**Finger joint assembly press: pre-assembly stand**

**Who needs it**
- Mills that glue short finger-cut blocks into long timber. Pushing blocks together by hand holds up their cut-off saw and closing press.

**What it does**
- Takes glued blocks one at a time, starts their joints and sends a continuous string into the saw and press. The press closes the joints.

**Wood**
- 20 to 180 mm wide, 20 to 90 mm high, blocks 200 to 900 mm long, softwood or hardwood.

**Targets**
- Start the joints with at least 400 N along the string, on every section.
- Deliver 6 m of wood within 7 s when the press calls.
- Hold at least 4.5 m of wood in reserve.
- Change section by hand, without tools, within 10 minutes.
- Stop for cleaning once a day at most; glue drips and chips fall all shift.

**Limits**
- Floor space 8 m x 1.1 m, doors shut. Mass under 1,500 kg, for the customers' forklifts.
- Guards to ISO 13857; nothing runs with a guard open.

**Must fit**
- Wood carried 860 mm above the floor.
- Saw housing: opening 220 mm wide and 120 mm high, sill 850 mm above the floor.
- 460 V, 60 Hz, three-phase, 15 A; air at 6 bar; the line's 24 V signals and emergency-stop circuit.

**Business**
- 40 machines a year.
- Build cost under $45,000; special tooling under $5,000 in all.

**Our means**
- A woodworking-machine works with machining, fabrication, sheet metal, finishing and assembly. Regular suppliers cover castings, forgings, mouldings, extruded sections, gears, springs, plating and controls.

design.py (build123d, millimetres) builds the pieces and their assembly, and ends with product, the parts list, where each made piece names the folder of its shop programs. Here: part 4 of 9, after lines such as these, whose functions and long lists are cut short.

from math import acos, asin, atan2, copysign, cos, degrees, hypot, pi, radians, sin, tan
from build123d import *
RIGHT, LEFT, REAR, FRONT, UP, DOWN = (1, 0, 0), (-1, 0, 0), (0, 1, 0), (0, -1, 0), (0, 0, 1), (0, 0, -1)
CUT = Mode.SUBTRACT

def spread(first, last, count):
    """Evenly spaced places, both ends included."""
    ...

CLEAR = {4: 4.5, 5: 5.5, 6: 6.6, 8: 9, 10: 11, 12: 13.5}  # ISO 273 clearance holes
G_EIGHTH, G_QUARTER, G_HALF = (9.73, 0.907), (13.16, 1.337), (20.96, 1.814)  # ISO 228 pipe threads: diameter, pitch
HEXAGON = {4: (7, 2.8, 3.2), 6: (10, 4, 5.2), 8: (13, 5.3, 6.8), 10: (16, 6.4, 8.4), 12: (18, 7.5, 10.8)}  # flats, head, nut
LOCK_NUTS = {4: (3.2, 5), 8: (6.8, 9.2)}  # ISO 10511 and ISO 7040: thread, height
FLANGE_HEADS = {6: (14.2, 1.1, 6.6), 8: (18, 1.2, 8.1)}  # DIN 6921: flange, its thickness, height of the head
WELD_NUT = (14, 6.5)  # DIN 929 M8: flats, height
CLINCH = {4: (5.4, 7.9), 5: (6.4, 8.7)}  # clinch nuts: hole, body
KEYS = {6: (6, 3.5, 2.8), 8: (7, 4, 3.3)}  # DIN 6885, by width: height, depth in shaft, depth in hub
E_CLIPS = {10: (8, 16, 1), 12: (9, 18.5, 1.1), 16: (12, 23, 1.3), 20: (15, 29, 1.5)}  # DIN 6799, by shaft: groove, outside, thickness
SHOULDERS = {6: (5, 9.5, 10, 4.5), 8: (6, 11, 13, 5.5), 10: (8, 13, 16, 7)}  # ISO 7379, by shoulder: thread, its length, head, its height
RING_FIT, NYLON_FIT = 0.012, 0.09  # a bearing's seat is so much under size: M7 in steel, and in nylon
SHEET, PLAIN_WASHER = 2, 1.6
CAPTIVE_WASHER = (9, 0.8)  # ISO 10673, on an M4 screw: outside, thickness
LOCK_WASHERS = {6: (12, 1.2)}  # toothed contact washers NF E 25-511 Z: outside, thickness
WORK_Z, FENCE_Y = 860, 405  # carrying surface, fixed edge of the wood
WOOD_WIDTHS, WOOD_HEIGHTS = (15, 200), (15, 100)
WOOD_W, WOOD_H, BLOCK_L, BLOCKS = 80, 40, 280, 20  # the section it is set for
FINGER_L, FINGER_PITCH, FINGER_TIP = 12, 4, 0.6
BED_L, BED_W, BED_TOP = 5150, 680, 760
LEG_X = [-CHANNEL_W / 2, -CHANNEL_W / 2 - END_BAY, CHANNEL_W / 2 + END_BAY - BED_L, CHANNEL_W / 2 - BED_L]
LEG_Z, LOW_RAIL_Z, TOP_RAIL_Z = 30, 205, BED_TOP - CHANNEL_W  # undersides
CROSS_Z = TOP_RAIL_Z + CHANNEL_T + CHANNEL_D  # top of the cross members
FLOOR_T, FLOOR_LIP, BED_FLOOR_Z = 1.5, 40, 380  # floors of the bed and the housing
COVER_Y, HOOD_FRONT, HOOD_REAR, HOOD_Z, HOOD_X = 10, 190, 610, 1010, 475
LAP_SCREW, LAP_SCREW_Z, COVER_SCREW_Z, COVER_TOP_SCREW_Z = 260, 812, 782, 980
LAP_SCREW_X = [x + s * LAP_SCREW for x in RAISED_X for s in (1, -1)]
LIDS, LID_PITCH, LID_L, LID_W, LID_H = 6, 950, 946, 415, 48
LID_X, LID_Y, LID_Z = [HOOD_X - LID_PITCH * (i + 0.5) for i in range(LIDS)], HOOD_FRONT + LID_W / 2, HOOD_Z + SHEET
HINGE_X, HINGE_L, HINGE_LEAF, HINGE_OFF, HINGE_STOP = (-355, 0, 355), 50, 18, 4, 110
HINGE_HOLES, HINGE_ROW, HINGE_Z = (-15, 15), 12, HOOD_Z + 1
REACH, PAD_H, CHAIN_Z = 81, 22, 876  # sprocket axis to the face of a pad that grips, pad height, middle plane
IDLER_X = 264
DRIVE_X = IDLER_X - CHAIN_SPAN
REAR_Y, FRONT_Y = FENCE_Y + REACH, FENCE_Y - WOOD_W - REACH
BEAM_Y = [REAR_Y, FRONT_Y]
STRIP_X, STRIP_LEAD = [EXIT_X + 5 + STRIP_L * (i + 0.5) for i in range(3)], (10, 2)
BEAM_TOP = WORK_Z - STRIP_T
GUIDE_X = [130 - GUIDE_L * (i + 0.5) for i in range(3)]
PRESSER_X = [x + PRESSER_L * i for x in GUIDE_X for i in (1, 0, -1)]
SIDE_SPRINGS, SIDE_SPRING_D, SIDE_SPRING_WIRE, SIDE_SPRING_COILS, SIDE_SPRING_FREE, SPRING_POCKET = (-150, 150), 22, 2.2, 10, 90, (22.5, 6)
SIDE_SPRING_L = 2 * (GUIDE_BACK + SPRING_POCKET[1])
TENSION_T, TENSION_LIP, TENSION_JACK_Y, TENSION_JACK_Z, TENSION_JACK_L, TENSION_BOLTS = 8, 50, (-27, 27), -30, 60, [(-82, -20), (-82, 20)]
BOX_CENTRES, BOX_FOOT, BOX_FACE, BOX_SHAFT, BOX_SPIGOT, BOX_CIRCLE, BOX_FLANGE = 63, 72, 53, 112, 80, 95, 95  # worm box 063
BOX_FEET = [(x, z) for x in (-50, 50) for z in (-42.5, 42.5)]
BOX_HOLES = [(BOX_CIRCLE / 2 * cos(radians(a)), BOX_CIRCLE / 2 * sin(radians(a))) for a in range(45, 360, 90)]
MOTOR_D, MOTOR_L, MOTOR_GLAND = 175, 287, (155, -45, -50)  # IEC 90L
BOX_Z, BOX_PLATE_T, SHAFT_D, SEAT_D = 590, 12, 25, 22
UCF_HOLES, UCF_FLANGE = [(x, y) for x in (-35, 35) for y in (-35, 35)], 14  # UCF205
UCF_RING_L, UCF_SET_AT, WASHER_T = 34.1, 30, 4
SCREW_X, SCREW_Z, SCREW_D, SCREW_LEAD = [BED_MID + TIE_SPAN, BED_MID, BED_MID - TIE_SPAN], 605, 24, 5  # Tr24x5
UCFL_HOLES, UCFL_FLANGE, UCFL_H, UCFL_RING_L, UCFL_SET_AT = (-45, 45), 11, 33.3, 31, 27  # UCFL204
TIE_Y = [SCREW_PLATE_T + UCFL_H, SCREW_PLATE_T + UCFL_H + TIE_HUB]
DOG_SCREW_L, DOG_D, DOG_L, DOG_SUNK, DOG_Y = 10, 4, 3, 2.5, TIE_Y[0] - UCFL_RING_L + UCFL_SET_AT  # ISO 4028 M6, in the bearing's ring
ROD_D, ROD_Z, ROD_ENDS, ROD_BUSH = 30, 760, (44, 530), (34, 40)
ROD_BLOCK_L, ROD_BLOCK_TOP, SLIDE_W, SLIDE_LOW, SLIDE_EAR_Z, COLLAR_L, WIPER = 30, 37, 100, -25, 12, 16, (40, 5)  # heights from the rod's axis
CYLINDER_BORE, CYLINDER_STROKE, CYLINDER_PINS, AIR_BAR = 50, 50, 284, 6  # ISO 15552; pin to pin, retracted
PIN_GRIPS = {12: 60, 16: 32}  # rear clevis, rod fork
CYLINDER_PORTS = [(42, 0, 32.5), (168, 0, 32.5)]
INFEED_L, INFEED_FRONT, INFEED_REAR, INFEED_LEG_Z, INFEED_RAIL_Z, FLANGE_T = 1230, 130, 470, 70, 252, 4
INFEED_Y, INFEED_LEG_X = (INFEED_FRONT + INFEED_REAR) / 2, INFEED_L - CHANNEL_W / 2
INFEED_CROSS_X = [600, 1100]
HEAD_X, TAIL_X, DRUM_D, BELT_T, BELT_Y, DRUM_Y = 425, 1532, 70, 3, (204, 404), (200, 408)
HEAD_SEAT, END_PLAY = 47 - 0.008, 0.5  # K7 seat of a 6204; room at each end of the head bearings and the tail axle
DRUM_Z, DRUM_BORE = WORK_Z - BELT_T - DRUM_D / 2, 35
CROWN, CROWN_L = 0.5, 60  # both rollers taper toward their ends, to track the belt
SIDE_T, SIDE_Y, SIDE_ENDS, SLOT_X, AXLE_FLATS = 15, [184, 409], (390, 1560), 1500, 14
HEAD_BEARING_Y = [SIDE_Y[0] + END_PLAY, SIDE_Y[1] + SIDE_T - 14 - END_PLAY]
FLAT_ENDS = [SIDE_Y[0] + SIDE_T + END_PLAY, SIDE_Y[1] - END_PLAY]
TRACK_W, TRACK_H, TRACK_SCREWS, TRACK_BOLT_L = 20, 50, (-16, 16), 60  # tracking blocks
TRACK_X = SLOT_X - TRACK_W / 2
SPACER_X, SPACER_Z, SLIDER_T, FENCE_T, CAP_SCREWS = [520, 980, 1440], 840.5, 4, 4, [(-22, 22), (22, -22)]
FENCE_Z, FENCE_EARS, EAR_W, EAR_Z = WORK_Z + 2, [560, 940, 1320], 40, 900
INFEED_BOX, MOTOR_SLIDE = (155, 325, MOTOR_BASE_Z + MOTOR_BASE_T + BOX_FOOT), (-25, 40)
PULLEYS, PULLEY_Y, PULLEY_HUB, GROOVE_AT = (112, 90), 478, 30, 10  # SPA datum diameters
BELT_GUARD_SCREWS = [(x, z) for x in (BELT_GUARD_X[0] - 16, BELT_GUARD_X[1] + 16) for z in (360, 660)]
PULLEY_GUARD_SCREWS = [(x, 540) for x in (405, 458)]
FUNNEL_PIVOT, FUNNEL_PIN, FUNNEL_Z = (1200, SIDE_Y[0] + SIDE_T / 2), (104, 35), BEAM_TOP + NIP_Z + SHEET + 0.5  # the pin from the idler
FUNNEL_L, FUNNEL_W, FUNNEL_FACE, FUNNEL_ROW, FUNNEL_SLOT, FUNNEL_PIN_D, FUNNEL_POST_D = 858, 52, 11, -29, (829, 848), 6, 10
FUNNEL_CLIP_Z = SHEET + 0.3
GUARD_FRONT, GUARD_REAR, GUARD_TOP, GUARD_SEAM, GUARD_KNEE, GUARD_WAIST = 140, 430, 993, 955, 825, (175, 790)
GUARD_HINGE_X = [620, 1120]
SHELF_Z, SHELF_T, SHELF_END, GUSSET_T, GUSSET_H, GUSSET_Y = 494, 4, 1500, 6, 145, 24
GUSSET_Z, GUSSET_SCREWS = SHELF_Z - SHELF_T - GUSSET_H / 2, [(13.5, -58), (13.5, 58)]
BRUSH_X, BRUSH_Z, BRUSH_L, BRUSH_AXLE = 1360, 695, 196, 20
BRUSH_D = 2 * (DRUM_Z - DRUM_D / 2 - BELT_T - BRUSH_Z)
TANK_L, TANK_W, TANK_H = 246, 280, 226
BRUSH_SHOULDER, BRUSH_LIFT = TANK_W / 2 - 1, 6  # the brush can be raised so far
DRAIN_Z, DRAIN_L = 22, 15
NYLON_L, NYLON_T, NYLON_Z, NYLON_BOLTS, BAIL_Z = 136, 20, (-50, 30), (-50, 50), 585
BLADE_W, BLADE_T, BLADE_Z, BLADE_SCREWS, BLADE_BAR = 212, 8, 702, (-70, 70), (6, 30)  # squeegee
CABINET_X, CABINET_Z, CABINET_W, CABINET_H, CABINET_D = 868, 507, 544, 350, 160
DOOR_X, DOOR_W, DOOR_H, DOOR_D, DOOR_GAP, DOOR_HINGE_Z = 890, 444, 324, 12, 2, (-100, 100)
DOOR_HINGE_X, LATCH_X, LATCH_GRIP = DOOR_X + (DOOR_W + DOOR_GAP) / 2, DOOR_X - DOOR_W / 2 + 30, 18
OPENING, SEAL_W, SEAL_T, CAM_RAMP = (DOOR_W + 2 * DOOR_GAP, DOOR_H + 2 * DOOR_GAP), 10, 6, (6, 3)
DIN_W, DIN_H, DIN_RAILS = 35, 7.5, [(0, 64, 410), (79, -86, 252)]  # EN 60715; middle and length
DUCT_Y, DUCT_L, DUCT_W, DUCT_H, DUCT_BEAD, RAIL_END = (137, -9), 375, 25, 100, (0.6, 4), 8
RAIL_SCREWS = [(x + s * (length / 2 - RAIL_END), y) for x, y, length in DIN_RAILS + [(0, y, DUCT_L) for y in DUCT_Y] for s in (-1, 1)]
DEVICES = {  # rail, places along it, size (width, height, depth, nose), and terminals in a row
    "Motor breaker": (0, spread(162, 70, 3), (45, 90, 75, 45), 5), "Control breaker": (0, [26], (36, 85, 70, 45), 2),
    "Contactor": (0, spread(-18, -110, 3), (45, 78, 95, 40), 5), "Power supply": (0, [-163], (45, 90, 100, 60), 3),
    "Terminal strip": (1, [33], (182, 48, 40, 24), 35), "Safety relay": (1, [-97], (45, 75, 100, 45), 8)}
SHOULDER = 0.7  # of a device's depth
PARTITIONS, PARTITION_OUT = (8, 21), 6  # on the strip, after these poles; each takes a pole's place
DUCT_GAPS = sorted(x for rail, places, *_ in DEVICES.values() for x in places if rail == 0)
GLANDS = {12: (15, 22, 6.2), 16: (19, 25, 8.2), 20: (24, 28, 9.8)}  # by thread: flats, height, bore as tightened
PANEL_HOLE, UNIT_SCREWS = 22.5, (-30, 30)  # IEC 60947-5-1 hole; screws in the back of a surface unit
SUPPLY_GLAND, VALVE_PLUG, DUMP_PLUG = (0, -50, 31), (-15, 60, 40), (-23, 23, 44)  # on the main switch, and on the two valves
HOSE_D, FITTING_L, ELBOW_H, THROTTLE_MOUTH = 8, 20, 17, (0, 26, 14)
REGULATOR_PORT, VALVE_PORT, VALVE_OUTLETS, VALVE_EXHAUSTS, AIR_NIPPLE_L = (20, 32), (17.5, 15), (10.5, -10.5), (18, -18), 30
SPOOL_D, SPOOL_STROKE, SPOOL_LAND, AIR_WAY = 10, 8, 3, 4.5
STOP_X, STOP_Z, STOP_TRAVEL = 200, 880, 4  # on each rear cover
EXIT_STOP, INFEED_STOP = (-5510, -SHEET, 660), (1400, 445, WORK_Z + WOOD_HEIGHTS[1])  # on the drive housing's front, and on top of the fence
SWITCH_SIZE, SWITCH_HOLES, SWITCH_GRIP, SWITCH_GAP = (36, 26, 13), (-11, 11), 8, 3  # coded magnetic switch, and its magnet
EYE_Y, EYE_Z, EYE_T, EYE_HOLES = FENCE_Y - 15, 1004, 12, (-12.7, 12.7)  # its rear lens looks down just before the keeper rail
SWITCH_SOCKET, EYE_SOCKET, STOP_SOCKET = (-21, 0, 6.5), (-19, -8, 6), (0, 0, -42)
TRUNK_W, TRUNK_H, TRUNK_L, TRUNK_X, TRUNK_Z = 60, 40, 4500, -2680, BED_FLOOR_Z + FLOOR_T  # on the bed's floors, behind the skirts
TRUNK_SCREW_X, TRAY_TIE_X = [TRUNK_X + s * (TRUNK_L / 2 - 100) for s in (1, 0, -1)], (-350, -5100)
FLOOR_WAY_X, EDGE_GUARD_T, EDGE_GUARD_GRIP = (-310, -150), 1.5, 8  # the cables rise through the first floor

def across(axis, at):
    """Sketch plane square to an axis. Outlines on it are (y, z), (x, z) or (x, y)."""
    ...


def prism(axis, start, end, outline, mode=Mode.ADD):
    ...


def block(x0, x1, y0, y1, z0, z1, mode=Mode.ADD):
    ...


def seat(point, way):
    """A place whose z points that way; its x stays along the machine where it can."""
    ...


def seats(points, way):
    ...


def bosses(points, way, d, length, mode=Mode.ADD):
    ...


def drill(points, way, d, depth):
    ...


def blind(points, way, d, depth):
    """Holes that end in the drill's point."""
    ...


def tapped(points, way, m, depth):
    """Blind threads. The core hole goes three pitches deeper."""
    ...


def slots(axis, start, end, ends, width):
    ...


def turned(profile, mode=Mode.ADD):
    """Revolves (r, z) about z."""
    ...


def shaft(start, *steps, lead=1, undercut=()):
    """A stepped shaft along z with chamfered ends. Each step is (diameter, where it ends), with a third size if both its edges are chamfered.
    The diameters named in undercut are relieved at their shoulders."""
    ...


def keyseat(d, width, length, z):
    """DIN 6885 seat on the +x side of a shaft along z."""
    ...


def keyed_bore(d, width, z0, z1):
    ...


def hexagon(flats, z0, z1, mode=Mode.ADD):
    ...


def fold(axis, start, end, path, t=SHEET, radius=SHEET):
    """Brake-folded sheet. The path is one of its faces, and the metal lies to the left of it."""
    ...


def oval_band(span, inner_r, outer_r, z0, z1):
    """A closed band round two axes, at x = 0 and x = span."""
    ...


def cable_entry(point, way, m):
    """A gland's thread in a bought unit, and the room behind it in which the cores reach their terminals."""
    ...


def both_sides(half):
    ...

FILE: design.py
def make_brake_cylinder():
    """Barrel and rear clevis, about the clevis pin, along +x."""
    with BuildPart() as part:
        for x0, x1, size in ((16, 57, 65), (57, 153, 59), (153, 183, 65)):
            with BuildSketch(across("x", x0)):
                RectangleRounded(size, size, 8)
            extrude(amount=x1 - x0)
        bosses([(183, 0, 0)], RIGHT, 40, 26)
        for y in (-30, 16):
            block(0, 16, y, y + 14, -12, 12)
            bosses([(0, y, 0)], REAR, 24, 14)
        drill([(0, -30, 0)], REAR, 12, 60)
        for x0, x1, d in ((36, 174, 28), (57, 153, CYLINDER_BORE), (174, 209, 20.05)):
            drill([(x0, 0, 0)], RIGHT, d, x1 - x0)
        drill(CYLINDER_PORTS, DOWN, G_QUARTER[0], 12.5)
        drill(CYLINDER_PORTS, DOWN, 7, 25)
    return part.part


def make_brake_cylinder_rod():
    """Piston and rod, with its M16x1.5 fork."""
    with BuildPart() as part:
        bosses([(58, 0, 0)], RIGHT, CYLINDER_BORE - 0.05, 44)
        bosses([(60, 0, 0)], RIGHT, 20, CYLINDER_PINS - 124)
        block(CYLINDER_PINS - 64, CYLINDER_PINS + 19, -16, 16, -16, 16)
        block(CYLINDER_PINS - 32, CYLINDER_PINS + 19, -8, 8, -16, 16, CUT)
        drill([(CYLINDER_PINS, -16, 0)], REAR, 16, 32)
    return part.part


# ======== Infeed conveyor
def conveyor_side(ears=()):
    (x0, x1), low, top = SIDE_ENDS, DRUM_Z - DRUM_D / 2, DRUM_Z + DRUM_D / 2
    with BuildPart() as part:
        block(x0, x1, 0, SIDE_T, low, top)
        fillet(part.edges().filter_by(Axis.Y).group_by(Axis.X)[-1], 20)
        for x in INFEED_CROSS_X:
            block(x - 35, x + 35, 0, SIDE_T, CROSS_Z, low)
        for x in ears:
            block(x - EAR_W / 2, x + EAR_W / 2, 0, SIDE_T, top, EAR_Z)
        block(SLOT_X, x1, 0, SIDE_T, DRUM_Z - AXLE_FLATS / 2 - 0.1, DRUM_Z + AXLE_FLATS / 2 + 0.1, CUT)
        drill([(HEAD_X, 0, DRUM_Z)], REAR, HEAD_SEAT, SIDE_T)
        drill([(HEAD_X + x, 0, DRUM_Z + z) for x, z in CAP_SCREWS], REAR, 5, SIDE_T)
        drill([(x, 0, SPACER_Z) for x in SPACER_X], REAR, CLEAR[8], SIDE_T)
        drill([(TRACK_X, 0, DRUM_Z + z) for z in TRACK_SCREWS], REAR, 6, SIDE_T)
        if not ears:
            blind([(FUNNEL_PIVOT[0], SIDE_T / 2, top)], DOWN, 8, 22)  # H7 for the funnel's post
        tapped([(x + dx, SIDE_T / 2, CROSS_Z) for x in INFEED_CROSS_X for dx in (-20, 20)], UP, 8, 18)
    return part.part


def make_conveyor_side():
    return conveyor_side()


def make_fence_side():
    """Its ears hold the fence above the belt, which so has 5 to track on either side."""
    return conveyor_side(FENCE_EARS)


def make_bearing_cap():
    with BuildPart() as part:
        block(-30, 30, 0, 3, -30, 30)
        fillet(part.edges().filter_by(Axis.Y), 6)
        drill([(0, 0, 0)], REAR, 40, 3)
        drill([(x, 0, z) for x, z in CAP_SCREWS], REAR, CLEAR[5], 3)
    return part.part


def make_conveyor_spacer():
    length = SIDE_Y[1] - SIDE_Y[0] - SIDE_T
    with BuildPart() as part:
        block(-10, 10, 0, length, -12.5, 12.5)
        tapped([(0, 0, 0)], REAR, 8, 18)
        tapped([(0, length, 0)], FRONT, 8, 18)
    return part.part


def make_slider_plate():
    with BuildPart() as part:
        block(HEAD_X + 38, TAIL_X - 45, *DRUM_Y, WORK_Z - BELT_T - SLIDER_T, WORK_Z - BELT_T)
    return part.part


def make_fence():
    with BuildPart() as part:
        block(*SIDE_ENDS, FENCE_Y, FENCE_Y + FENCE_T, FENCE_Z, WORK_Z + WOOD_HEIGHTS[1])
        fillet(part.edges().filter_by(Axis.Y).group_by(Axis.Z)[-1], 15)
        fillet(part.edges().filter_by(Axis.Y).group_by(Axis.Z)[0], 5)
    return part.part


def make_stop_bracket():
    """About the seat of the infeed's stop button, behind the fence."""
    with BuildPart() as part:
        fold("y", FENCE_Y + FENCE_T - INFEED_STOP[1], 34, both_sides([(-34, -35), (-34, -SHEET)]))
        drill([(0, 0, 0)], DOWN, PANEL_HOLE, SHEET)
        block(-1.6, 1.6, 0, 24.2 - PANEL_HOLE / 2, -SHEET, 0, CUT)
    return part.part


def make_funnel_guide():
    """About its post. It lies slantwise over the belt and steers the blocks to the fence; a pin on the sliding beam leads its tip, so it follows the width."""
    face = FUNNEL_FACE - SHEET
    with BuildPart() as part:
        fold("x", -FUNNEL_L, 15, [(FUNNEL_FACE - FUNNEL_W, 0), (face, 0), (face, WORK_Z + 2 - FUNNEL_Z)])
        drill([(0, 0, 0)], UP, FUNNEL_POST_D + 0.3, SHEET)
        slots("z", 0, SHEET, [[(-x, FUNNEL_ROW) for x in FUNNEL_SLOT]], FUNNEL_PIN_D + 0.3)
    return part.part


def make_funnel_post():
    """z = 0 under the funnel guide."""
    foot, (groove, _, t), clip = DRUM_Z + DRUM_D / 2 - FUNNEL_Z, E_CLIPS[FUNNEL_POST_D], FUNNEL_CLIP_Z
    with BuildPart() as part:
        shaft(foot - 16, (8.03, foot), (13, 0), (FUNNEL_POST_D, clip), (groove, clip + t + 0.1), (FUNNEL_POST_D, clip + 4), lead=0.5)
    return part.part


def crown():
    r = DRUM_D / 2
    for z, inward in zip(DRUM_Y, (CROWN_L, -CROWN_L)):
        turned([(r - CROWN, z), (r + 1, z), (r + 1, z + inward), (r, z + inward)], CUT)


def make_head_roller():
    """z is the machine's y."""
    end = PULLEY_Y + PULLEY_HUB - 0.5
    with BuildPart() as part:
        shaft(SIDE_Y[0], (20, HEAD_BEARING_Y[0] + 14), (26, DRUM_Y[0]), (DRUM_D, DRUM_Y[1]), (26, HEAD_BEARING_Y[1]), (20, PULLEY_Y), (18, end), undercut=(18, 20))
        crown()
        keyseat(18, 6, 25, PULLEY_Y + PULLEY_HUB / 2)
        tapped([(0, 0, end)], DOWN, 6, 16)
    return part.part

def make_tail_roller():
    with BuildPart() as part:
        shaft(DRUM_Y[0], (DRUM_D, DRUM_Y[1]))
        crown()
        drill([(0, 0, DRUM_Y[0])], UP, DRUM_BORE, DRUM_Y[1] - DRUM_Y[0])
        drill([(0, 0, DRUM_Y[0]), (0, 0, DRUM_Y[1] - 12)], UP, 42 - RING_FIT, 12)  # M7 seats of two 6004
    return part.part


def make_tail_axle():
    """Its flats slide in the sides' slots, and stand out to meet the tracking screws."""
    start, end = SIDE_Y[0] - TRACK_W, SIDE_Y[1] + SIDE_T + TRACK_W
    with BuildPart() as part:
        shaft(start, (20, DRUM_Y[0] + 12), (25, DRUM_Y[1] - 12), (20, end), undercut=(20,))
        for z0, z1 in ((start, FLAT_ENDS[0]), (FLAT_ENDS[1], end)):
            for s in (-1, 1):
                block(-10, 10, s * AXLE_FLATS / 2, s * 10, z0, z1, CUT)
    return part.part


def make_tracking_block():
    """z = 0 on the conveyor's side. Its screw jacks the tail axle out to tension and track the belt, and is locked by a nut."""
    with BuildPart() as part:
        block(-TRACK_W / 2, TRACK_W / 2, -TRACK_H / 2, TRACK_H / 2, 0, TRACK_W)
        drill([(0, y, 0) for y in TRACK_SCREWS], UP, CLEAR[6], TRACK_W)
        drill([(-TRACK_W / 2, 0, TRACK_W / 2)], RIGHT, 8, TRACK_W)
    return part.part


def make_infeed_belt():
    with BuildPart() as part:
        oval_band(TAIL_X - HEAD_X, DRUM_D / 2, DRUM_D / 2 + BELT_T, *BELT_Y)
    return part.part


def make_pulley_shaft():
    """z is the machine's y."""
    start, end = INFEED_BOX[1] - BOX_SHAFT / 2 + 0.5, PULLEY_Y + PULLEY_HUB - 0.5
    with BuildPart() as part:
        shaft(start, (SHAFT_D, INFEED_BOX[1] + BOX_SHAFT / 2), (32, PULLEY_Y), (SEAT_D, end), undercut=(SHAFT_D, SEAT_D))
        keyseat(SHAFT_D, 8, 80, INFEED_BOX[1])
        keyseat(SEAT_D, 6, 25, PULLEY_Y + PULLEY_HUB / 2)
        tapped([(0, 0, start)], UP, 8, 20)
        tapped([(0, 0, end)], DOWN, 8, 20)
    return part.part


def vee(datum_r, out, depth):
    """SPA section (r, z): 11 wide at the datum."""
    top, bottom = 5.5 + out * tan(radians(18)), 5.5 - depth * tan(radians(18))
    return [(datum_r - depth, GROOVE_AT - bottom), (datum_r + out, GROOVE_AT - top), (datum_r + out, GROOVE_AT + top), (datum_r - depth, GROOVE_AT + bottom)]


def pulley(datum_d, bore):
    with BuildPart() as part:
        shaft(0, (datum_d + 5.5, 2 * GROOVE_AT), (50, PULLEY_HUB))
        turned(vee(datum_d / 2, 2.75, 11), CUT)
        keyed_bore(bore, 6, 0, PULLEY_HUB)
    return part.part


def make_v_belt():
    """About the motor pulley, with the roller's pulley on +x."""
    span, (big, small) = hypot(HEAD_X - INFEED_BOX[0], DRUM_Z - INFEED_BOX[2]), (d / 2 for d in PULLEYS)
    angle = acos((big - small) / span)
    a, b = (big * cos(angle), big * sin(angle)), (span + small * cos(angle), small * sin(angle))
    with BuildPart() as part:
        with BuildLine() as path:
            RadiusArc((-big, 0), a, big)
            Line(a, b)
            ThreePointArc(b, (span + small, 0), (b[0], -b[1]))
            Line((b[0], -b[1]), (a[0], -a[1]))
            RadiusArc((a[0], -a[1]), (-big, 0), big)
        with BuildSketch(Plane.XZ):
            Polygon(*[(-r, z) for r, z in vee(big, 2.75, 7.25)], align=None)
        sweep(path=path.line)
    return part.part


# ======== Belt washer
def make_wash_tank():
    """The brush's blocks are raised in the slots until the bristles press on the belt."""
    half, z = TANK_W / 2, BRUSH_Z - SHELF_Z
    with BuildPart() as part:
        fold("x", -TANK_L / 2, TANK_L / 2, [(-half, TANK_H), (-half, 0), (half, 0), (half, TANK_H)])
        for places, width in (([0], BRUSH_AXLE + 4), (NYLON_BOLTS, CLEAR[8])):
            slots("y", -half, half, [((x, z), (x, z + BRUSH_LIFT)) for x in places], width)
        drill([(0, half, DRAIN_Z)], FRONT, 20, SHEET)
    return part.part


def make_drain_plug():
    with BuildPart() as part:
        turned([*shank(G_HALF[0], 14), (G_HALF[0] / 2, 0), (13, 0), (13, 4), (0, 4)])
        hexagon(10, -3.5, 4, CUT)
    return part.part


def make_tank_end():
    with BuildPart() as part:
        block(-SHEET / 2, SHEET / 2, -TANK_W / 2, TANK_W / 2, 0, TANK_H)
        fillet(part.edges().filter_by(Axis.X).group_by(Axis.Z)[0], 2 * SHEET)
        slots("x", -SHEET, SHEET, [[(y, BLADE_Z - SHELF_Z + dz) for dz in (-1, BRUSH_LIFT)] for y in BLADE_SCREWS], CLEAR[6])
    return part.part


def make_squeegee():
    """About its screws. It scrapes softened glue and water off the belt into the tank; drawn free, 0.4 into the belt."""
    with BuildPart() as part:
        block(-BLADE_T, 0, -BLADE_W / 2, BLADE_W / 2, -BLADE_BAR[1] / 2, DRUM_Z - DRUM_D / 2 - BELT_T + 0.4 - BLADE_Z)
        drill([(0, y, 0) for y in BLADE_SCREWS], LEFT, CLEAR[6], BLADE_T)
    return part.part


def make_squeegee_bar():
    thick, high = BLADE_BAR
    with BuildPart() as part:
        block(-thick, 0, -BLADE_W / 2, BLADE_W / 2, -high / 2, high / 2)
        drill([(0, y, 0) for y in BLADE_SCREWS], LEFT, 6, thick)
    return part.part


def make_brush_block():
    with BuildPart() as part:
        block(-NYLON_L / 2, NYLON_L / 2, 0, NYLON_T, *NYLON_Z)
        drill([(0, 0, 0)], REAR, 16, NYLON_T)
        drill([(x, 0, 0) for x in NYLON_BOLTS], REAR, CLEAR[8], NYLON_T)
    return part.part


def make_brush_axle():
    end = TANK_W / 2 + NYLON_T + 4
    with BuildPart() as part:
        shaft(-end, (15.8, -BRUSH_SHOULDER), (BRUSH_AXLE, BRUSH_SHOULDER), (15.8, end))
        drill([(-10, 0, BRUSH_L / 2 + 8)], RIGHT, 4, 20)
    return part.part


def make_brush():
    """Rows of bristles on a core."""
    rows, tip, root = 36, BRUSH_D / 2, 40
    outline = [(r * sin(2 * pi * (i + k) / rows), r * cos(2 * pi * (i + k) / rows)) for i in range(rows) for r, k in ((tip, -0.25), (tip, 0.25), (root, 0.5))]
    with BuildPart() as part:
        prism("z", -BRUSH_L / 2, BRUSH_L / 2, outline)
        bosses([(0, 0, -BRUSH_L / 2 - 16)], UP, 28, BRUSH_L + 32)
        drill([(0, 0, -BRUSH_L)], UP, BRUSH_AXLE, 2 * BRUSH_L)
        drill([(-15, 0, BRUSH_L / 2 + 8)], RIGHT, 4, 30)
    return part.part


def make_handle_plate():
    """Chest handle, about the bail's axis; its back lies at y = 7."""
    with BuildPart() as part:
        block(-35, 35, 5, 7, -25, 20)
        bosses([(-35, 0, 0)], RIGHT, 12, 70)
        drill([(-35, 0, 0)], RIGHT, 8.2, 70)
    return part.part


def make_handle_bail():
    with BuildPart() as part:
        with BuildSketch(Plane.XZ, mode=Mode.PRIVATE) as loop, Locations((0, -32)):
            RectangleRounded(100, 64, 14.5)
        with BuildSketch(Plane.YZ):
            Circle(4)
        sweep(path=loop.sketch.wire())
    return part.part


# ======== Standard parts and bought units
def ring(bore, outside, length):
    with BuildPart() as part:
        turned([(bore / 2, 0), (outside / 2, 0), (outside / 2, length), (bore / 2, length)])
    return part.part


def set_ring(bore, outside, length, m, at):
    """A ring with a tapped hole toward -y for its set screw."""
    with BuildPart() as part:
        add(ring(bore, outside, length))
        drill([(0, 0, at)], FRONT, m, outside)
    return part.part


def make_stop_collar():
    return set_ring(ROD_D, 45, COLLAR_L, 8, COLLAR_L / 2)


def make_oval_unit_ring():
    return set_ring(20, 28.9, UCFL_RING_L, 6, UCFL_SET_AT)


def make_square_unit_ring():
    return set_ring(SHAFT_D, 33.9, UCF_RING_L, 6, UCF_SET_AT)


def pin(d, length):
    with BuildPart() as part:
        shaft(-length / 2, (d, length / 2), lead=0.5)
    return part.part


def clinch_nut(m):
    hole, body = CLINCH[m]
    with BuildPart() as part:
        turned([(m / 2, -0.9), (hole / 2, -0.9), (hole / 2, 0), (body / 2, 0), (body / 2, 2), (m / 2, 2)])
    return part.part


def make_dock_switch_screw():
    """z = 0 under its captive washer."""
    outside, thickness = CAPTIVE_WASHER
    screw = button_screw(4, 12)
    with BuildPart() as part:
        with Locations((0, 0, thickness)):
            add(screw)
        bosses([(0, 0, 0)], UP, outside, thickness)
    return part.part


def press_in_stud(m, length):
    with BuildPart() as part:
        turned([(0, 0), (m / 2, 0), (m / 2, length - 0.6), (m / 2 - 0.6, length), (0, length)])
    return part.part


def clevis_pin(d):
    grip, (groove, _, t) = PIN_GRIPS[d] + 0.3, E_CLIPS[d]
    with BuildPart() as part:
        shaft(-3, (d + 5, 0), (d - 0.12, grip), (groove, grip + t + 0.05), (d - 0.12, grip + 5), lead=0.5)
    return part.part


def e_clip(d):
    groove, outside, t = E_CLIPS[d]
    with BuildPart() as part:
        add(ring(groove, outside, t))
        block(0, outside, -0.425 * groove, 0.425 * groove, 0, t, CUT)
    return part.part


def shank(m, length):
    return [(0, -length), (m / 2 - 0.5, -length), (m / 2, 0.5 - length)]


def cap_screw(m, length):
    head = {3: 5.5, 4: 7, 6: 10, 8: 13}[m] / 2
    with BuildPart() as part:
        turned([*shank(m, length), (m / 2, 0), (head, 0), (head, 0.9 * m), (head - 0.1 * m, m), (0, m)])
        hexagon({3: 2.5, 4: 3, 6: 5, 8: 6}[m], 0.45 * m, m, CUT)
    return part.part


def button_screw(m, length):
    head, high = {4: 7.6, 5: 9.5, 6: 10.5, 8: 14}[m] / 2, 0.55 * m
    with BuildPart() as part:
        turned([*shank(m, length), (m / 2, 0), (head, 0), (0.9 * head, 0.4 * high), (0.45 * head, high), (0, high)])
        hexagon({4: 2.5, 5: 3, 6: 4, 8: 5}[m], 0.3 * high, high, CUT)
    return part.part


def make_guide_screw():
    """ISO 7380-2 M6 x 30."""
    with BuildPart() as part:
        add(button_screw(6, 30))
        add(ring(6, 13.6, 1.2))
    return part.part


def sunk_screw(m, length):
    with BuildPart() as part:
        turned([*shank(m, length), (m / 2, -0.62 * m), (1.12 * m, 0), (0, 0)])
        hexagon({6: 4, 8: 5}[m], -0.44 * m, 0, CUT)
    return part.part


def hex_bolt(m, length):
    with BuildPart() as part:
        turned([*shank(m, length), (m / 2, 0), (0, 0)])
        hexagon(HEXAGON[m][0], 0, HEXAGON[m][1])
    return part.part


def flange_bolt(m, length):
    """DIN 6921, serrated under its flange."""
    flange, t, high = FLANGE_HEADS[m]
    with BuildPart() as part:
        turned([*shank(m, length), (m / 2, 0), (flange / 2, 0), (flange / 2, t), (HEXAGON[m][0] / 2 - 0.5, 2 * t), (0, 2 * t)])
        hexagon(HEXAGON[m][0], t, high)
    return part.part


def make_foot_bolt():
    """DIN 6921 M12 x 25."""
    with BuildPart() as part:
        turned([*shank(12, 25), (6, 0), (13, 0), (13, 1.8), (8, 4), (0, 4)])
        hexagon(16, 0, 11.5)
    return part.part


def set_screw(m, length):
    with BuildPart() as part:
        turned([*shank(m, length), (m / 2, 0), (0, 0)])
        hexagon(m / 2, -0.4 * length, 0, CUT)
    return part.part


def make_dog_screw():
    r, z = DOG_D / 2 - 0.02, DOG_L - DOG_SCREW_L
    with BuildPart() as part:
        turned([(0, -DOG_SCREW_L), (r, -DOG_SCREW_L), (r, z), (3, z), (3, 0), (0, 0)])
        hexagon(3, -3.5, 0, CUT)
    return part.part


def nut(m, thin=False):
    with BuildPart() as part:
        hexagon(HEXAGON[m][0], 0, m / 2 if thin else HEXAGON[m][2])
        drill([(0, 0, 0)], UP, m, m)
    return part.part


def make_weld_nut():
    with BuildPart() as part:
        hexagon(WELD_NUT[0], 0, WELD_NUT[1])
        drill([(0, 0, 0)], UP, 8, WELD_NUT[1])
    return part.part


def lock_nut(m):
    flats, (thread, height) = HEXAGON[m][0], LOCK_NUTS[m]
    with BuildPart() as part:
        hexagon(flats, 0, thread)
        bosses([(0, 0, 0)], UP, 0.94 * flats, height)
        drill([(0, 0, 0)], UP, m, height)
    return part.part


def lock_washer(m):
    """Drawn flat, as tightened."""
    return ring(m + 0.2, *LOCK_WASHERS[m])


def make_grease_nipple():
    """DIN 71412 A, M6."""
    with BuildPart() as part:
        turned([*shank(6, 5.5), (3, 3), (2.2, 4.5), (2.2, 6), (3.25, 7), (3.25, 8), (2, 10), (0, 10)])
        hexagon(7, 0, 3)
    return part.part


def shoulder_screw(d, length):
    """ISO 7379; z = 0 at the shoulder's seat."""
    m, thread, head, high = SHOULDERS[d]
    with BuildPart() as part:
        shaft(-thread, (m, 0), (d - 0.04, length), (head, length + high), lead=0.5)
        hexagon(d / 2, length + 0.45 * high, length + high, CUT)
    return part.part


def key(width, length):
    """DIN 6885 A, along z, its underside at x = 0."""
    with BuildPart() as part:
        with BuildSketch(Plane.YZ):
            SlotOverall(length, width, rotation=90)
        extrude(amount=KEYS[width][0])
    return part.part


def make_sealed_outer_ring():
    """Of a 608-2RS, with its seals set back from the faces."""
    with BuildPart() as part:
        turned([(6.3, 0.3), (9.5, 0.3), (9.5, 0), (11, 0), (11, 7), (9.5, 7), (9.5, 6.7), (6.3, 6.7)])
    return part.part


def make_square_flange_unit():
    """UCF205 housing with its grease nipple, its foot on z = 0."""
    nipple = make_grease_nipple()
    with BuildPart() as part:
        with BuildSketch():
            RectangleRounded(95, 95, 12)
        extrude(amount=UCF_FLANGE)
        shaft(2, (68, 27), lead=3)
        with Locations(seat((0, 34, 19), REAR)):
            add(nipple)
        drill([(0, 0, 0)], UP, 34, 27)
        drill([(x, y, 0) for x, y in UCF_HOLES], UP, 12, UCF_FLANGE)
    return part.part


def make_oval_flange_unit():
    """UCFL204 housing with its grease nipple, its foot on z = 0."""
    nipple = make_grease_nipple()
    with BuildPart() as part:
        with BuildSketch():
            Circle(30)
            Polygon((-49, -10), (-12, -27), (12, -27), (49, -10), (49, 10), (12, 27), (-12, 27), (-49, 10), align=None)
            with Locations(*[(x, 0) for x in UCFL_HOLES]):
                Circle(11.5)
        extrude(amount=UCFL_FLANGE)
        shaft(2, (58, 25.5), lead=3)
        with Locations(seat((0, 29, 17), REAR)):
            add(nipple)
        drill([(0, 0, 0)], UP, 29, 26)
        drill([(x, 0, 0) for x in UCFL_HOLES], UP, 12, UCFL_FLANGE)
    return part.part


def make_gearmotor():
    """Worm box 063 with an IEC 90L motor: output along z, worm along +x."""
    y, body = BOX_CENTRES, BOX_FLANGE + 25
    with BuildPart() as part:
        block(-BOX_FOOT, BOX_FOOT, -BOX_FOOT, 102, -51.5, 51.5)
        fillet(part.edges().filter_by(Axis.Z), 10)
        bosses([(0, 0, -BOX_FACE)], UP, 112, 2 * BOX_FACE)
        bosses([(0, 0, -BOX_SHAFT / 2)], UP, BOX_SPIGOT, BOX_SHAFT)
        bosses([(BOX_FOOT, y, 0)], RIGHT, 56, 13)
        bosses([(BOX_FLANGE - 10, y, 0)], RIGHT, 140, 35)  # B14 flanges
        with BuildSketch(across("x", body)), Locations((y, 0)):
            Circle(MOTOR_D / 2 - 12)
            with PolarLocations(MOTOR_D / 2 - 8, 24, 7.5):
                Rectangle(14, 4)
        extrude(amount=170)
        bosses([(body + 170, y, 0)], RIGHT, MOTOR_D, MOTOR_L - 195)  # fan cowl
        chamfer(part.edges().group_by(Axis.X)[-1], 14)
        with BuildSketch(across("x", BOX_FLANGE + MOTOR_L)):
            with Locations(*[(y + u, v) for u in spread(-54, 54, 10) for v in spread(-54, 54, 10) if hypot(u, v) < 64]):
                Rectangle(8, 8)
        extrude(amount=-3, mode=CUT)  # its grille
        block(body + 10, body + 110, y - 133, y - 55, -50, 50)  # terminal box
        cable_entry(MOTOR_GLAND, UP, 16)
        drill([(0, 0, -BOX_SHAFT / 2)], UP, 40, BOX_SHAFT)
        Cylinder(25, 60.2, mode=CUT)
        drill([(u, v, BOX_FACE) for u, v in BOX_HOLES], DOWN, 8, 15)
        drill([(u, -BOX_FOOT, v) for u, v in BOX_FEET], REAR, 8, 18)
    return part.part


def make_gearmotor_output():
    with BuildPart() as part:
        Cylinder(19.95, BOX_SHAFT)
        Cylinder(24, 60)  # the worm wheel's hub, between the box's bearings
        keyed_bore(SHAFT_D, 8, -BOX_SHAFT / 2, BOX_SHAFT / 2)
    return part.part


def hinge_leaf(side, half, knuckles):
    """About the pin, along x; the leaves lie on y = 4, the moving one above the pin."""
    block(-half, half, 2, HINGE_OFF, side * 4.3, side * HINGE_LEAF)
    for x0, x1 in knuckles:
        bosses([(x0, 0, 0)], RIGHT, 7.8, x1 - x0)
        block(x0, x1, 2, HINGE_OFF, 0, side * 4.3)
    drill([(x, 2, side * HINGE_ROW) for x in HINGE_HOLES], REAR, CLEAR[4], 2)


def make_hinge_fixed_leaf():
    """The open lid lies against its two horns."""
    stop = [Vector(p).rotate(Axis.Z, HINGE_STOP) for p in ((0, 0), (HINGE_OFF, 0), (HINGE_OFF, 13), (1, 13))]
    with BuildPart() as part:
        hinge_leaf(-1, HINGE_L / 2, [(-HINGE_L / 2, -12.6), (12.6, HINGE_L / 2)])
        bosses([(-HINGE_L / 2, 0, 0)], RIGHT, 4, HINGE_L)
        for x in (-HINGE_L / 2, HINGE_L / 2 - 5):
            prism("x", x, x + 5, stop)
    return part.part


def make_hinge_moving_leaf():
    with BuildPart() as part:
        hinge_leaf(1, HINGE_L / 2 - 5.3, [(-12.5, 12.5)])
        drill([(-12.5, 0, 0)], RIGHT, 4.05, 25)
    return part.part


# ======== Bought switchgear, sensors and air units. Each has its seat on z = 0, and y up
def din_rail(length):
    half = [(13.5, 0), (13.5, DIN_H - 1), (DIN_W / 2, DIN_H - 1), (DIN_W / 2, DIN_H), (12.5, DIN_H), (12.5, 1)]
    with BuildPart() as part:
        prism("x", -length / 2, length / 2, both_sides(half))
        drill([(s * (length / 2 - RAIL_END), 0, 0) for s in (-1, 1)], UP, CLEAR[4], 1)
    return part.part


def rail_device(name):
    """A case that snaps on the rail; its terminal screws lie in the shoulders beside the nose."""
    (width, height, depth, nose), poles = DEVICES[name][2:]
    lip, shoulder = DIN_W / 2, DIN_H + SHOULDER * depth
    half = [(lip, DIN_H), (lip, DIN_H - 1), (lip - 0.6, DIN_H - 1), (lip + 0.4, DIN_H - 3), (lip + 1.5, DIN_H - 3), (lip + 1.5, DIN_H),
            (height / 2, DIN_H), (height / 2, shoulder), (nose / 2, shoulder), (nose / 2, DIN_H + depth)]
    with BuildPart() as part:
        prism("x", -width / 2, width / 2, both_sides(half))
        with Locations((0, 0, shoulder)), GridLocations(width / poles, (height + nose) / 2, poles, 2):
            Cylinder(min(3, 0.35 * width / poles), 8, mode=CUT)
    return part.part


def make_terminal_strip():
    """Two partition plates part the mains poles from the 24 V ones."""
    (width, height, depth, _), places = DEVICES["Terminal strip"][2:]
    with BuildPart() as part:
        add(rail_device("Terminal strip"))
        for i, pole in enumerate(PARTITIONS):
            x, half = width * (0.5 - (pole + i) / places), height / 2 + PARTITION_OUT
            block(x - width / places, x, -half, half, DIN_H, DIN_H + depth + PARTITION_OUT)
    return part.part


def trough(length, width, height, holes, m):
    """A duct or tray of 1 mm, with screw holes so far from its middle."""
    half = [(width / 2, 0), (width / 2, height), (width / 2 - 1, height), (width / 2 - 1, 1)]
    with BuildPart() as part:
        prism("x", -length / 2, length / 2, both_sides(half))
        drill([(x, 0, 0) for x in holes], UP, CLEAR[m], 1)
    return part.part


def beads(length, width, height):
    for s in (-1, 1):
        block(-length / 2, length / 2, s * width / 2, s * (width / 2 + DUCT_BEAD[0]), height - DUCT_BEAD[1], height)


def make_wiring_duct():
    """Its fingers are broken out where wires leave."""
    with BuildPart() as part:
        add(trough(DUCT_L, DUCT_W, DUCT_H, [x for x, _ in RAIL_SCREWS[-2:]], 4))
        with Locations(*[(x, 0, DUCT_H / 2) for x in DUCT_GAPS]):
            Box(34, DUCT_W, DUCT_H - 16, mode=CUT)
        beads(DUCT_L, DUCT_W, DUCT_H)
    return part.part


def snap_cover(length, width):
    """Its barbs catch under the beads along the edges of a duct or tray."""
    wall, bead, under = width / 2, width / 2 + DUCT_BEAD[0], -DUCT_BEAD[1]
    with BuildPart() as part:
        prism("x", -length / 2, length / 2, both_sides([(bead, 0), (bead, under), (wall, under), (bead, under - 2), (bead + 1, under - 2), (bead + 1, 1)]))
    return part.part


def make_door_seal():
    """Stuck in the door frame, and drawn free; the edges of the door's flanges sink into it by a third."""
    w, h = OPENING
    with BuildPart() as part:
        with BuildSketch():
            Rectangle(w, h)
            Rectangle(w - 2 * SEAL_W, h - 2 * SEAL_W, mode=CUT)
        extrude(amount=SEAL_T)
    return part.part


def make_cable_tray():
    """A steel divider parts the motor cables from the signals; it is broken at the screws."""
    screws = [x - TRUNK_X for x in TRUNK_SCREW_X]
    with BuildPart() as part:
        add(trough(TRUNK_L, TRUNK_W, TRUNK_H, screws, 5))
        beads(TRUNK_L, TRUNK_W, TRUNK_H)
        cuts = [TRUNK_L / 2, *[x + s * 12 for x in screws for s in (1, -1)], -TRUNK_L / 2]
        for x0, x1 in zip(cuts[::2], cuts[1::2]):
            block(x0, x1, -0.5, 0.5, 1, TRUNK_H - 1)
    return part.part


def gland(m):
    """Cable gland with a pitch of 1.5, as tightened on its cable."""
    flats, height, bore = GLANDS[m]
    with BuildPart() as part:
        turned([(0, -8), (m / 2, -8), (m / 2, 6), (flats / 2, 6), (flats / 2, height - 5), (0.35 * flats, height), (0, height)])
        hexagon(flats, 0, 3.5)
        hexagon(flats + 0.2, 7, height - 7)
        drill([(0, 0, -8)], UP, bore, height + 8)
    return part.part


def gland_nut(m):
    with BuildPart() as part:
        hexagon(GLANDS[m][0], 0, 4)
        drill([(0, 0, 0)], UP, m, 4)
    return part.part


def grommet(bore, hole, wall):
    """Pushed in by its tapered lip."""
    r = hole / 2
    with BuildPart() as part:
        turned([(bore / 2, -3), (r - 0.5, -3), (r + 1, -0.5), (r + 1, 0), (r, 0), (r, wall), (r + 3, wall), (r + 3, wall + 2), (bore / 2, wall + 2)])
    return part.part


def make_edge_guard():
    """Clips over a sheet's edge, which lies on z = 0."""
    gap, outside = FLOOR_T / 2, FLOOR_T / 2 + EDGE_GUARD_T
    with BuildPart() as part:
        prism("x", -TRUNK_W / 2, TRUNK_W / 2, both_sides([(gap, 0), (gap, -EDGE_GUARD_GRIP), (outside, -EDGE_GUARD_GRIP), (outside, outside)]))
        fillet(part.edges().filter_by(Axis.X).group_by(Axis.Z)[-1], 2)
    return part.part


def m12_contacts(z):
    """IEC 61076-2-101 M12, A-coded, eight poles."""
    return [(0, 0, z), *[Vector(0, -2.75, z).rotate(Axis.Z, 48 * i) for i in range(-3, 4)]]


def make_line_socket():
    with BuildPart() as part:
        shaft(-10, (16, 0), (14.5, 14), lead=0.5)
        hexagon(19, 0, 4)
        turned([(4, 5), (6, 5), (6, 14), (4, 14)], CUT)
        block(-0.8, 0.8, 3, 5, 5, 14, CUT)
        drill(m12_contacts(14), DOWN, 0.9, 8)
    return part.part


def make_safety_plug():
    with BuildPart() as part:
        shaft(-10, (16, 0), (12, 16), lead=0.5)
        hexagon(19, 0, 4)
        drill([(0, 0, 16)], DOWN, 8.2, 10)
        block(-0.7, 0.7, 3.2, 5, 6, 15)
        bosses(m12_contacts(6), UP, 0.8, 6)
    return part.part


def unit_seat():
    drill([(0, y, 0) for y in UNIT_SCREWS], UP, 5, 9)


def make_main_switch():
    with BuildPart() as part:
        block(-34, 34, -50, 50, 0, 65)
        fillet(part.edges().filter_by(Axis.Z), 6)
        drill([(0, 0, 65)], DOWN, 10.1, 15)
        drill([(0, 0, 0)], UP, 25, SUPPLY_GLAND[2])
        cable_entry(SUPPLY_GLAND, REAR, 20)
        unit_seat()
    return part.part


def make_main_switch_knob():
    with BuildPart() as part:
        shaft(50, (10, 65), (48, 73))
        block(-6, 6, -26, 26, 73, 92)
    return part.part


def make_stop_button():
    with BuildPart() as part:
        shaft(STOP_SOCKET[2], (20, -14), (22, 0), (60, 1.5), (29, 14), lead=0.5)
        drill([(0, 0, 14)], DOWN, 16.1, 8 + STOP_TRAVEL)
    return part.part


def make_stop_button_head():
    with BuildPart() as part:
        turned([(0, 6), (8, 6), (8, 20), (20, 23), (20, 30), (14, 34), (0, 35)])
    return part.part


def make_panel_nut():
    with BuildPart() as part:
        hexagon(27, 0, 5)
        drill([(0, 0, 0)], UP, 22, 5)
    return part.part


def make_latch_housing():
    with BuildPart() as part:
        turned([(7.05, -LATCH_GRIP), (11, -LATCH_GRIP), (11, 0), (14, 0), (13, 4), (9, 4), (9, -4), (7.05, -4)])
    return part.part


def make_latch_insert():
    with BuildPart() as part:
        shaft(-LATCH_GRIP, (14, -4), (17.5, -2), lead=0.2)
        block(-4, 4, -4, 4, -LATCH_GRIP - 3.5, 4)
        drill([(0, 0, -LATCH_GRIP - 3.5)], UP, 6, 12)
    return part.part


def make_latch_cam():
    """The ramps on its tongue draw the door in."""
    run, fall = CAM_RAMP
    with BuildPart() as part:
        block(-10, 44, -9, 9, -LATCH_GRIP - 4, -LATCH_GRIP)
        fillet(part.edges().filter_by(Axis.Z), 2)
        block(-4, 4, -4, 4, -LATCH_GRIP - 4, -LATCH_GRIP, CUT)
        for s in (-1, 1):
            prism("x", 15, 44, [(s * (9 - run), -LATCH_GRIP), (s * 9, -LATCH_GRIP), (s * 9, -LATCH_GRIP - fall)], CUT)
        prism("y", -9, 9, [(44 - run, -LATCH_GRIP), (44, -LATCH_GRIP), (44, -LATCH_GRIP - fall)], CUT)
    return part.part


def switch_case(socket=()):
    length, width, height = SWITCH_SIZE
    with BuildPart() as part:
        block(-length / 2, length / 2, -width / 2, width / 2, 0, height)
        fillet(part.edges().filter_by(Axis.Z), 3)
        bosses(socket, RIGHT, 8, 3)
        drill([(x, 0, 0) for x in SWITCH_HOLES], UP, CLEAR[4], height)
        drill([(x, 0, SWITCH_GRIP) for x in SWITCH_HOLES], UP, 11, height)
    return part.part


def make_photo_sensor():
    with BuildPart() as part:
        block(-16, 16, -16, 4, 0, EYE_T)
        bosses([EYE_SOCKET], RIGHT, 8, 3)
        drill([(x, -16, EYE_T / 2) for x in (-5, 5)], REAR, 8, 1)
        drill([(x, 0, 0) for x in EYE_HOLES], UP, 3.2, EYE_T)
    return part.part


def make_filter_regulator():
    half, z = REGULATOR_PORT
    with BuildPart() as part:
        block(-half, half, -38, 38, 0, 10)
        block(-half, half, -half, half, 10, z + half)
        bosses([(0, -half, z)], FRONT, 38, 85)
        bosses([(0, -half - 85, z)], FRONT, 10, 14)
        bosses([(0, half, z)], REAR, 30, 48)
        bosses([(0, 0, z + half)], UP, 38, 20)
        drill([(-half, 0, z)], RIGHT, 8, 2 * half)
        for way in (RIGHT, LEFT):
            drill([(-half * way[0], 0, z)], way, G_QUARTER[0], 12.5)
        unit_seat()
    return part.part


def make_solenoid_valve():
    """Supply and exhausts toward -x, the two outlets toward +x; with the coil's M8 plug."""
    half, z = VALVE_PORT
    with BuildPart() as part:
        block(-half, half, -40, 40, 0, 2 * z)
        block(-14, 14, 40, 78, 0, 2 * z)
        block(-12, 12, 48, 72, 2 * z, 50)
        bosses([VALVE_PLUG], RIGHT, 8, 3)
        drill([(-half, 0, z)], RIGHT, G_QUARTER[0], 11.5)
        drill([(-half, y, z) for y in VALVE_EXHAUSTS], RIGHT, G_EIGHTH[0], 8.5)
        drill([(half, y, z) for y in VALVE_OUTLETS], LEFT, G_QUARTER[0], 11.5)
        drill([(0, -4 * SPOOL_STROKE, z)], REAR, SPOOL_D, 8 * SPOOL_STROKE)
        for i in range(-2, 3):
            drill([(0, i * SPOOL_STROKE, z)], RIGHT if i % 2 else LEFT, AIR_WAY, half)
        unit_seat()
    return part.part


def make_dump_valve():
    """Inlet and exhaust toward -x, outlet toward +x. The pressure switch on its front reads the outlet, and carries the M12 plug of both."""
    (half, z), (exhaust, inlet) = VALVE_PORT, VALVE_OUTLETS
    with BuildPart() as part:
        block(-half, half, -40, 40, 0, 2 * z)
        block(-14, 14, 40, 78, 0, 2 * z)
        block(-15, 15, DUMP_PLUG[1] - 15, DUMP_PLUG[1] + 15, 2 * z, 58)
        bosses([DUMP_PLUG], RIGHT, 12, 8)
        drill([(-half, inlet, z)], RIGHT, G_QUARTER[0], 11.5)
        drill([(-half, exhaust, z)], RIGHT, G_EIGHTH[0], 8.5)
        drill([(half, 0, z)], LEFT, G_QUARTER[0], 11.5)
        drill([(0, -4 * SPOOL_STROKE, z)], REAR, SPOOL_D, 8 * SPOOL_STROKE)
        for i in range(-1, 2):
            drill([(0, i * SPOOL_STROKE, z)], LEFT if i else RIGHT, AIR_WAY, half)
        unit_seat()
    return part.part


def make_air_nipple():
    """G1/4 at both ends."""
    with BuildPart() as part:
        shaft(-8, (G_QUARTER[0], AIR_NIPPLE_L + 8), lead=0.8)
        hexagon(17, 0, AIR_NIPPLE_L)
        drill([(0, 0, -8)], UP, 7, AIR_NIPPLE_L + 16)
    return part.part


def valve_spool():
    """At rest it joins the middle port to the one toward the coil: the brake valve presses the shoe down, and the dump valve vents it."""
    lands, z = [SPOOL_STROKE * i - SPOOL_LAND / 2 for i in spread(-2.5, 3.5, 4)], VALVE_PORT[1]
    with BuildPart() as part:
        bosses([(0, lands[0], z)], REAR, 4, lands[-1] - lands[0])
        bosses([(0, y, z) for y in lands], REAR, SPOOL_D - 0.02, SPOOL_LAND)
    return part.part


def air_stud(*profile):
    """G1/4 stud with its hexagon, and a turned body above it."""
    turned([*shank(G_QUARTER[0], 8), (G_QUARTER[0] / 2, 6), *profile, (0, profile[-1][1])])
    hexagon(17, 0, 6)


def make_air_inlet():
    with BuildPart() as part:
        air_stud((6, 6), (6, 12), (4.7, 13), (4.7, 16), (6, 17), (6, 19), (5, 20), (5, 26))
        drill([(0, 0, -8)], UP, 7.2, 34)
    return part.part


def make_air_fitting():
    with BuildPart() as part:
        air_stud((7.5, 6), (7.5, FITTING_L - 3), (6, FITTING_L - 3), (6, FITTING_L))
        drill([(0, 0, -8)], UP, 6, FITTING_L + 8)
    return part.part


def angled_fitting(mouth, *profile):
    _, reach, z = mouth
    with BuildPart() as part:
        air_stud(*profile)
        bosses([mouth], FRONT, 14, reach)
        drill([(0, 0, -8)], UP, 7, z + 12)
        drill([mouth], FRONT, 6, reach)
    return part.part


def make_air_elbow():
    return angled_fitting((0, FITTING_L, ELBOW_H), (8, 6), (8, ELBOW_H + 8))


def make_throttle():
    return angled_fitting(THROTTLE_MOUTH, (9.5, 6), (9.5, 23), (3, 23), (3, 30), (5.5, 30), (5.5, 36))


def make_silencer():
    with BuildPart() as part:
        turned([*shank(G_EIGHTH[0], 6), (G_EIGHTH[0] / 2, 4), (4, 20), (0, 20)])
        hexagon(12, 0, 4)
    return part.part


# ======== The work
def finger_outline(x0, x1):
    """Plan of wood with matching fingers on both ends."""
    flank = FINGER_PITCH / 2 - FINGER_TIP
    steps = ((0, 0), (0, FINGER_TIP), (-FINGER_L, FINGER_TIP + flank), (-FINGER_L, 2 * FINGER_TIP + flank))
    fingers = [(x, y + at) for at in range(0, WOOD_W, FINGER_PITCH) for x, y in steps] + [(0, WOOD_W)]
    return [(x + x1, y) for x, y in fingers] + [(x + x0, y) for x, y in fingers[::-1]]


def make_wood_block():
    with BuildPart() as part:
        prism("z", 0, WOOD_H, finger_outline(-BLOCK_L, 0))
    return part.part


def make_wood_string():
    """The blocks that have entered each other; their joints still stand open at the top."""
    with BuildPart() as part:
        prism("z", 0, WOOD_H, finger_outline(-BLOCKS * BLOCK_L, 0))
        with BuildSketch(across("z", WOOD_H)), Locations(*[(-BLOCK_L * i, 0) for i in range(1, BLOCKS)]):
            Polygon(*finger_outline(-2, 0), align=None)
        extrude(amount=-2, mode=CUT)
    return part.part


# ======== Places
HERE, TURN = [Location()], Rot(0, 0, 180)
LEG_AT = [Pos(x, y, 0) * Rot(0, 0, a) for x in LEG_X for y, a in ((0, 0), (BED_W, 180))]  # front and rear in turn
LEG_AT += [Pos(INFEED_LEG_X, y, 0) * Rot(0, 0, a) for y, a in ((INFEED_FRONT, 0), (INFEED_REAR, 180))]
LEG_END_AT = [at * Pos(0, 0, LEG_Z if i < 8 else INFEED_LEG_Z) for i, at in enumerate(LEG_AT)]
GUSSET_AT = [Pos(INFEED_L, y, GUSSET_Z) * Rot(a, 0, 0) for y, a in ((INFEED_FRONT, 0), (INFEED_REAR, 180))]
LID_AT = [Pos(x, LID_Y, LID_Z) for x in LID_X]
HINGE_AT = [Pos(x + dx, HOOD_FRONT - HINGE_OFF, HINGE_Z) for x in LID_X for dx in HINGE_X]
HINGE_AT += [Pos(x, GUARD_REAR + SHEET + HINGE_OFF, GUARD_SEAM - 1) * TURN for x in GUARD_HINGE_X]
HINGE_AT += [Plane((DOOR_HINGE_X, INFEED_REAR + SHEET + HINGE_OFF, CABINET_Z + z), x_dir=DOWN, z_dir=LEFT).location for z in DOOR_HINGE_Z]

HINGE_NUTS = [at * seat((x, HINGE_OFF + SHEET, row), REAR) for row in (-HINGE_ROW, HINGE_ROW) for at in HINGE_AT[3 * LIDS:] for x in HINGE_HOLES]
COVER_NUTS = (seats([(x, COVER_Y, LAP_SCREW_Z) for x in LAP_SCREW_X], REAR) + seats([(x, INFEED_REAR, z) for x, z in BELT_GUARD_SCREWS], FRONT)
              + seats([(*at, BED_TOP) for at in PULLEY_GUARD_SCREWS], DOWN))
STRIP_AT = [Pos(x, y, BEAM_TOP) * Rot(0, 0, a) for y, a in zip(BEAM_Y, (180, 0)) for x in STRIP_X]
GUIDE_AT = [Pos(x, y, BEAM_TOP) * Rot(0, 0, a) for y, a in ((REAR_Y, 0), (REAR_Y, 180), (FRONT_Y, 180)) for x in GUIDE_X]
TENSION_JACK_AT = seats([(IDLER_X, y + dy, BEAM_TOP + TENSION_JACK_Z) for y in BEAM_Y for dy in TENSION_JACK_Y], RIGHT)
PRESSER_AT = [Pos(x, FRONT_Y, BEAM_TOP) for x in PRESSER_X]
SIDE_SPRING_AT = seats([(x + dx, FRONT_Y - SIDE_SPRING_L / 2, CHAIN_Z) for x in PRESSER_X for dx in SIDE_SPRINGS], REAR)
DRIVE_AT, IDLER_AT = ([Pos(x, y, 0) for y in BEAM_Y] for x in (DRIVE_X, IDLER_X))
GEARMOTOR_AT = [DRIVE_AT[0] * Pos(0, 0, BOX_Z) * Rot(0, 0, 90), DRIVE_AT[1] * Pos(0, 0, BOX_Z), Pos(INFEED_BOX) * Rot(90, 0, 0)]
SCREW_AT = seats([(x, 0, SCREW_Z) for x in SCREW_X], REAR)
TIE_AT = [SCREW_AT[screw] * Pos(0, 0, TIE_Y[row]) for screw, row in ((0, 0), (1, 0), (1, 1), (2, 1))]
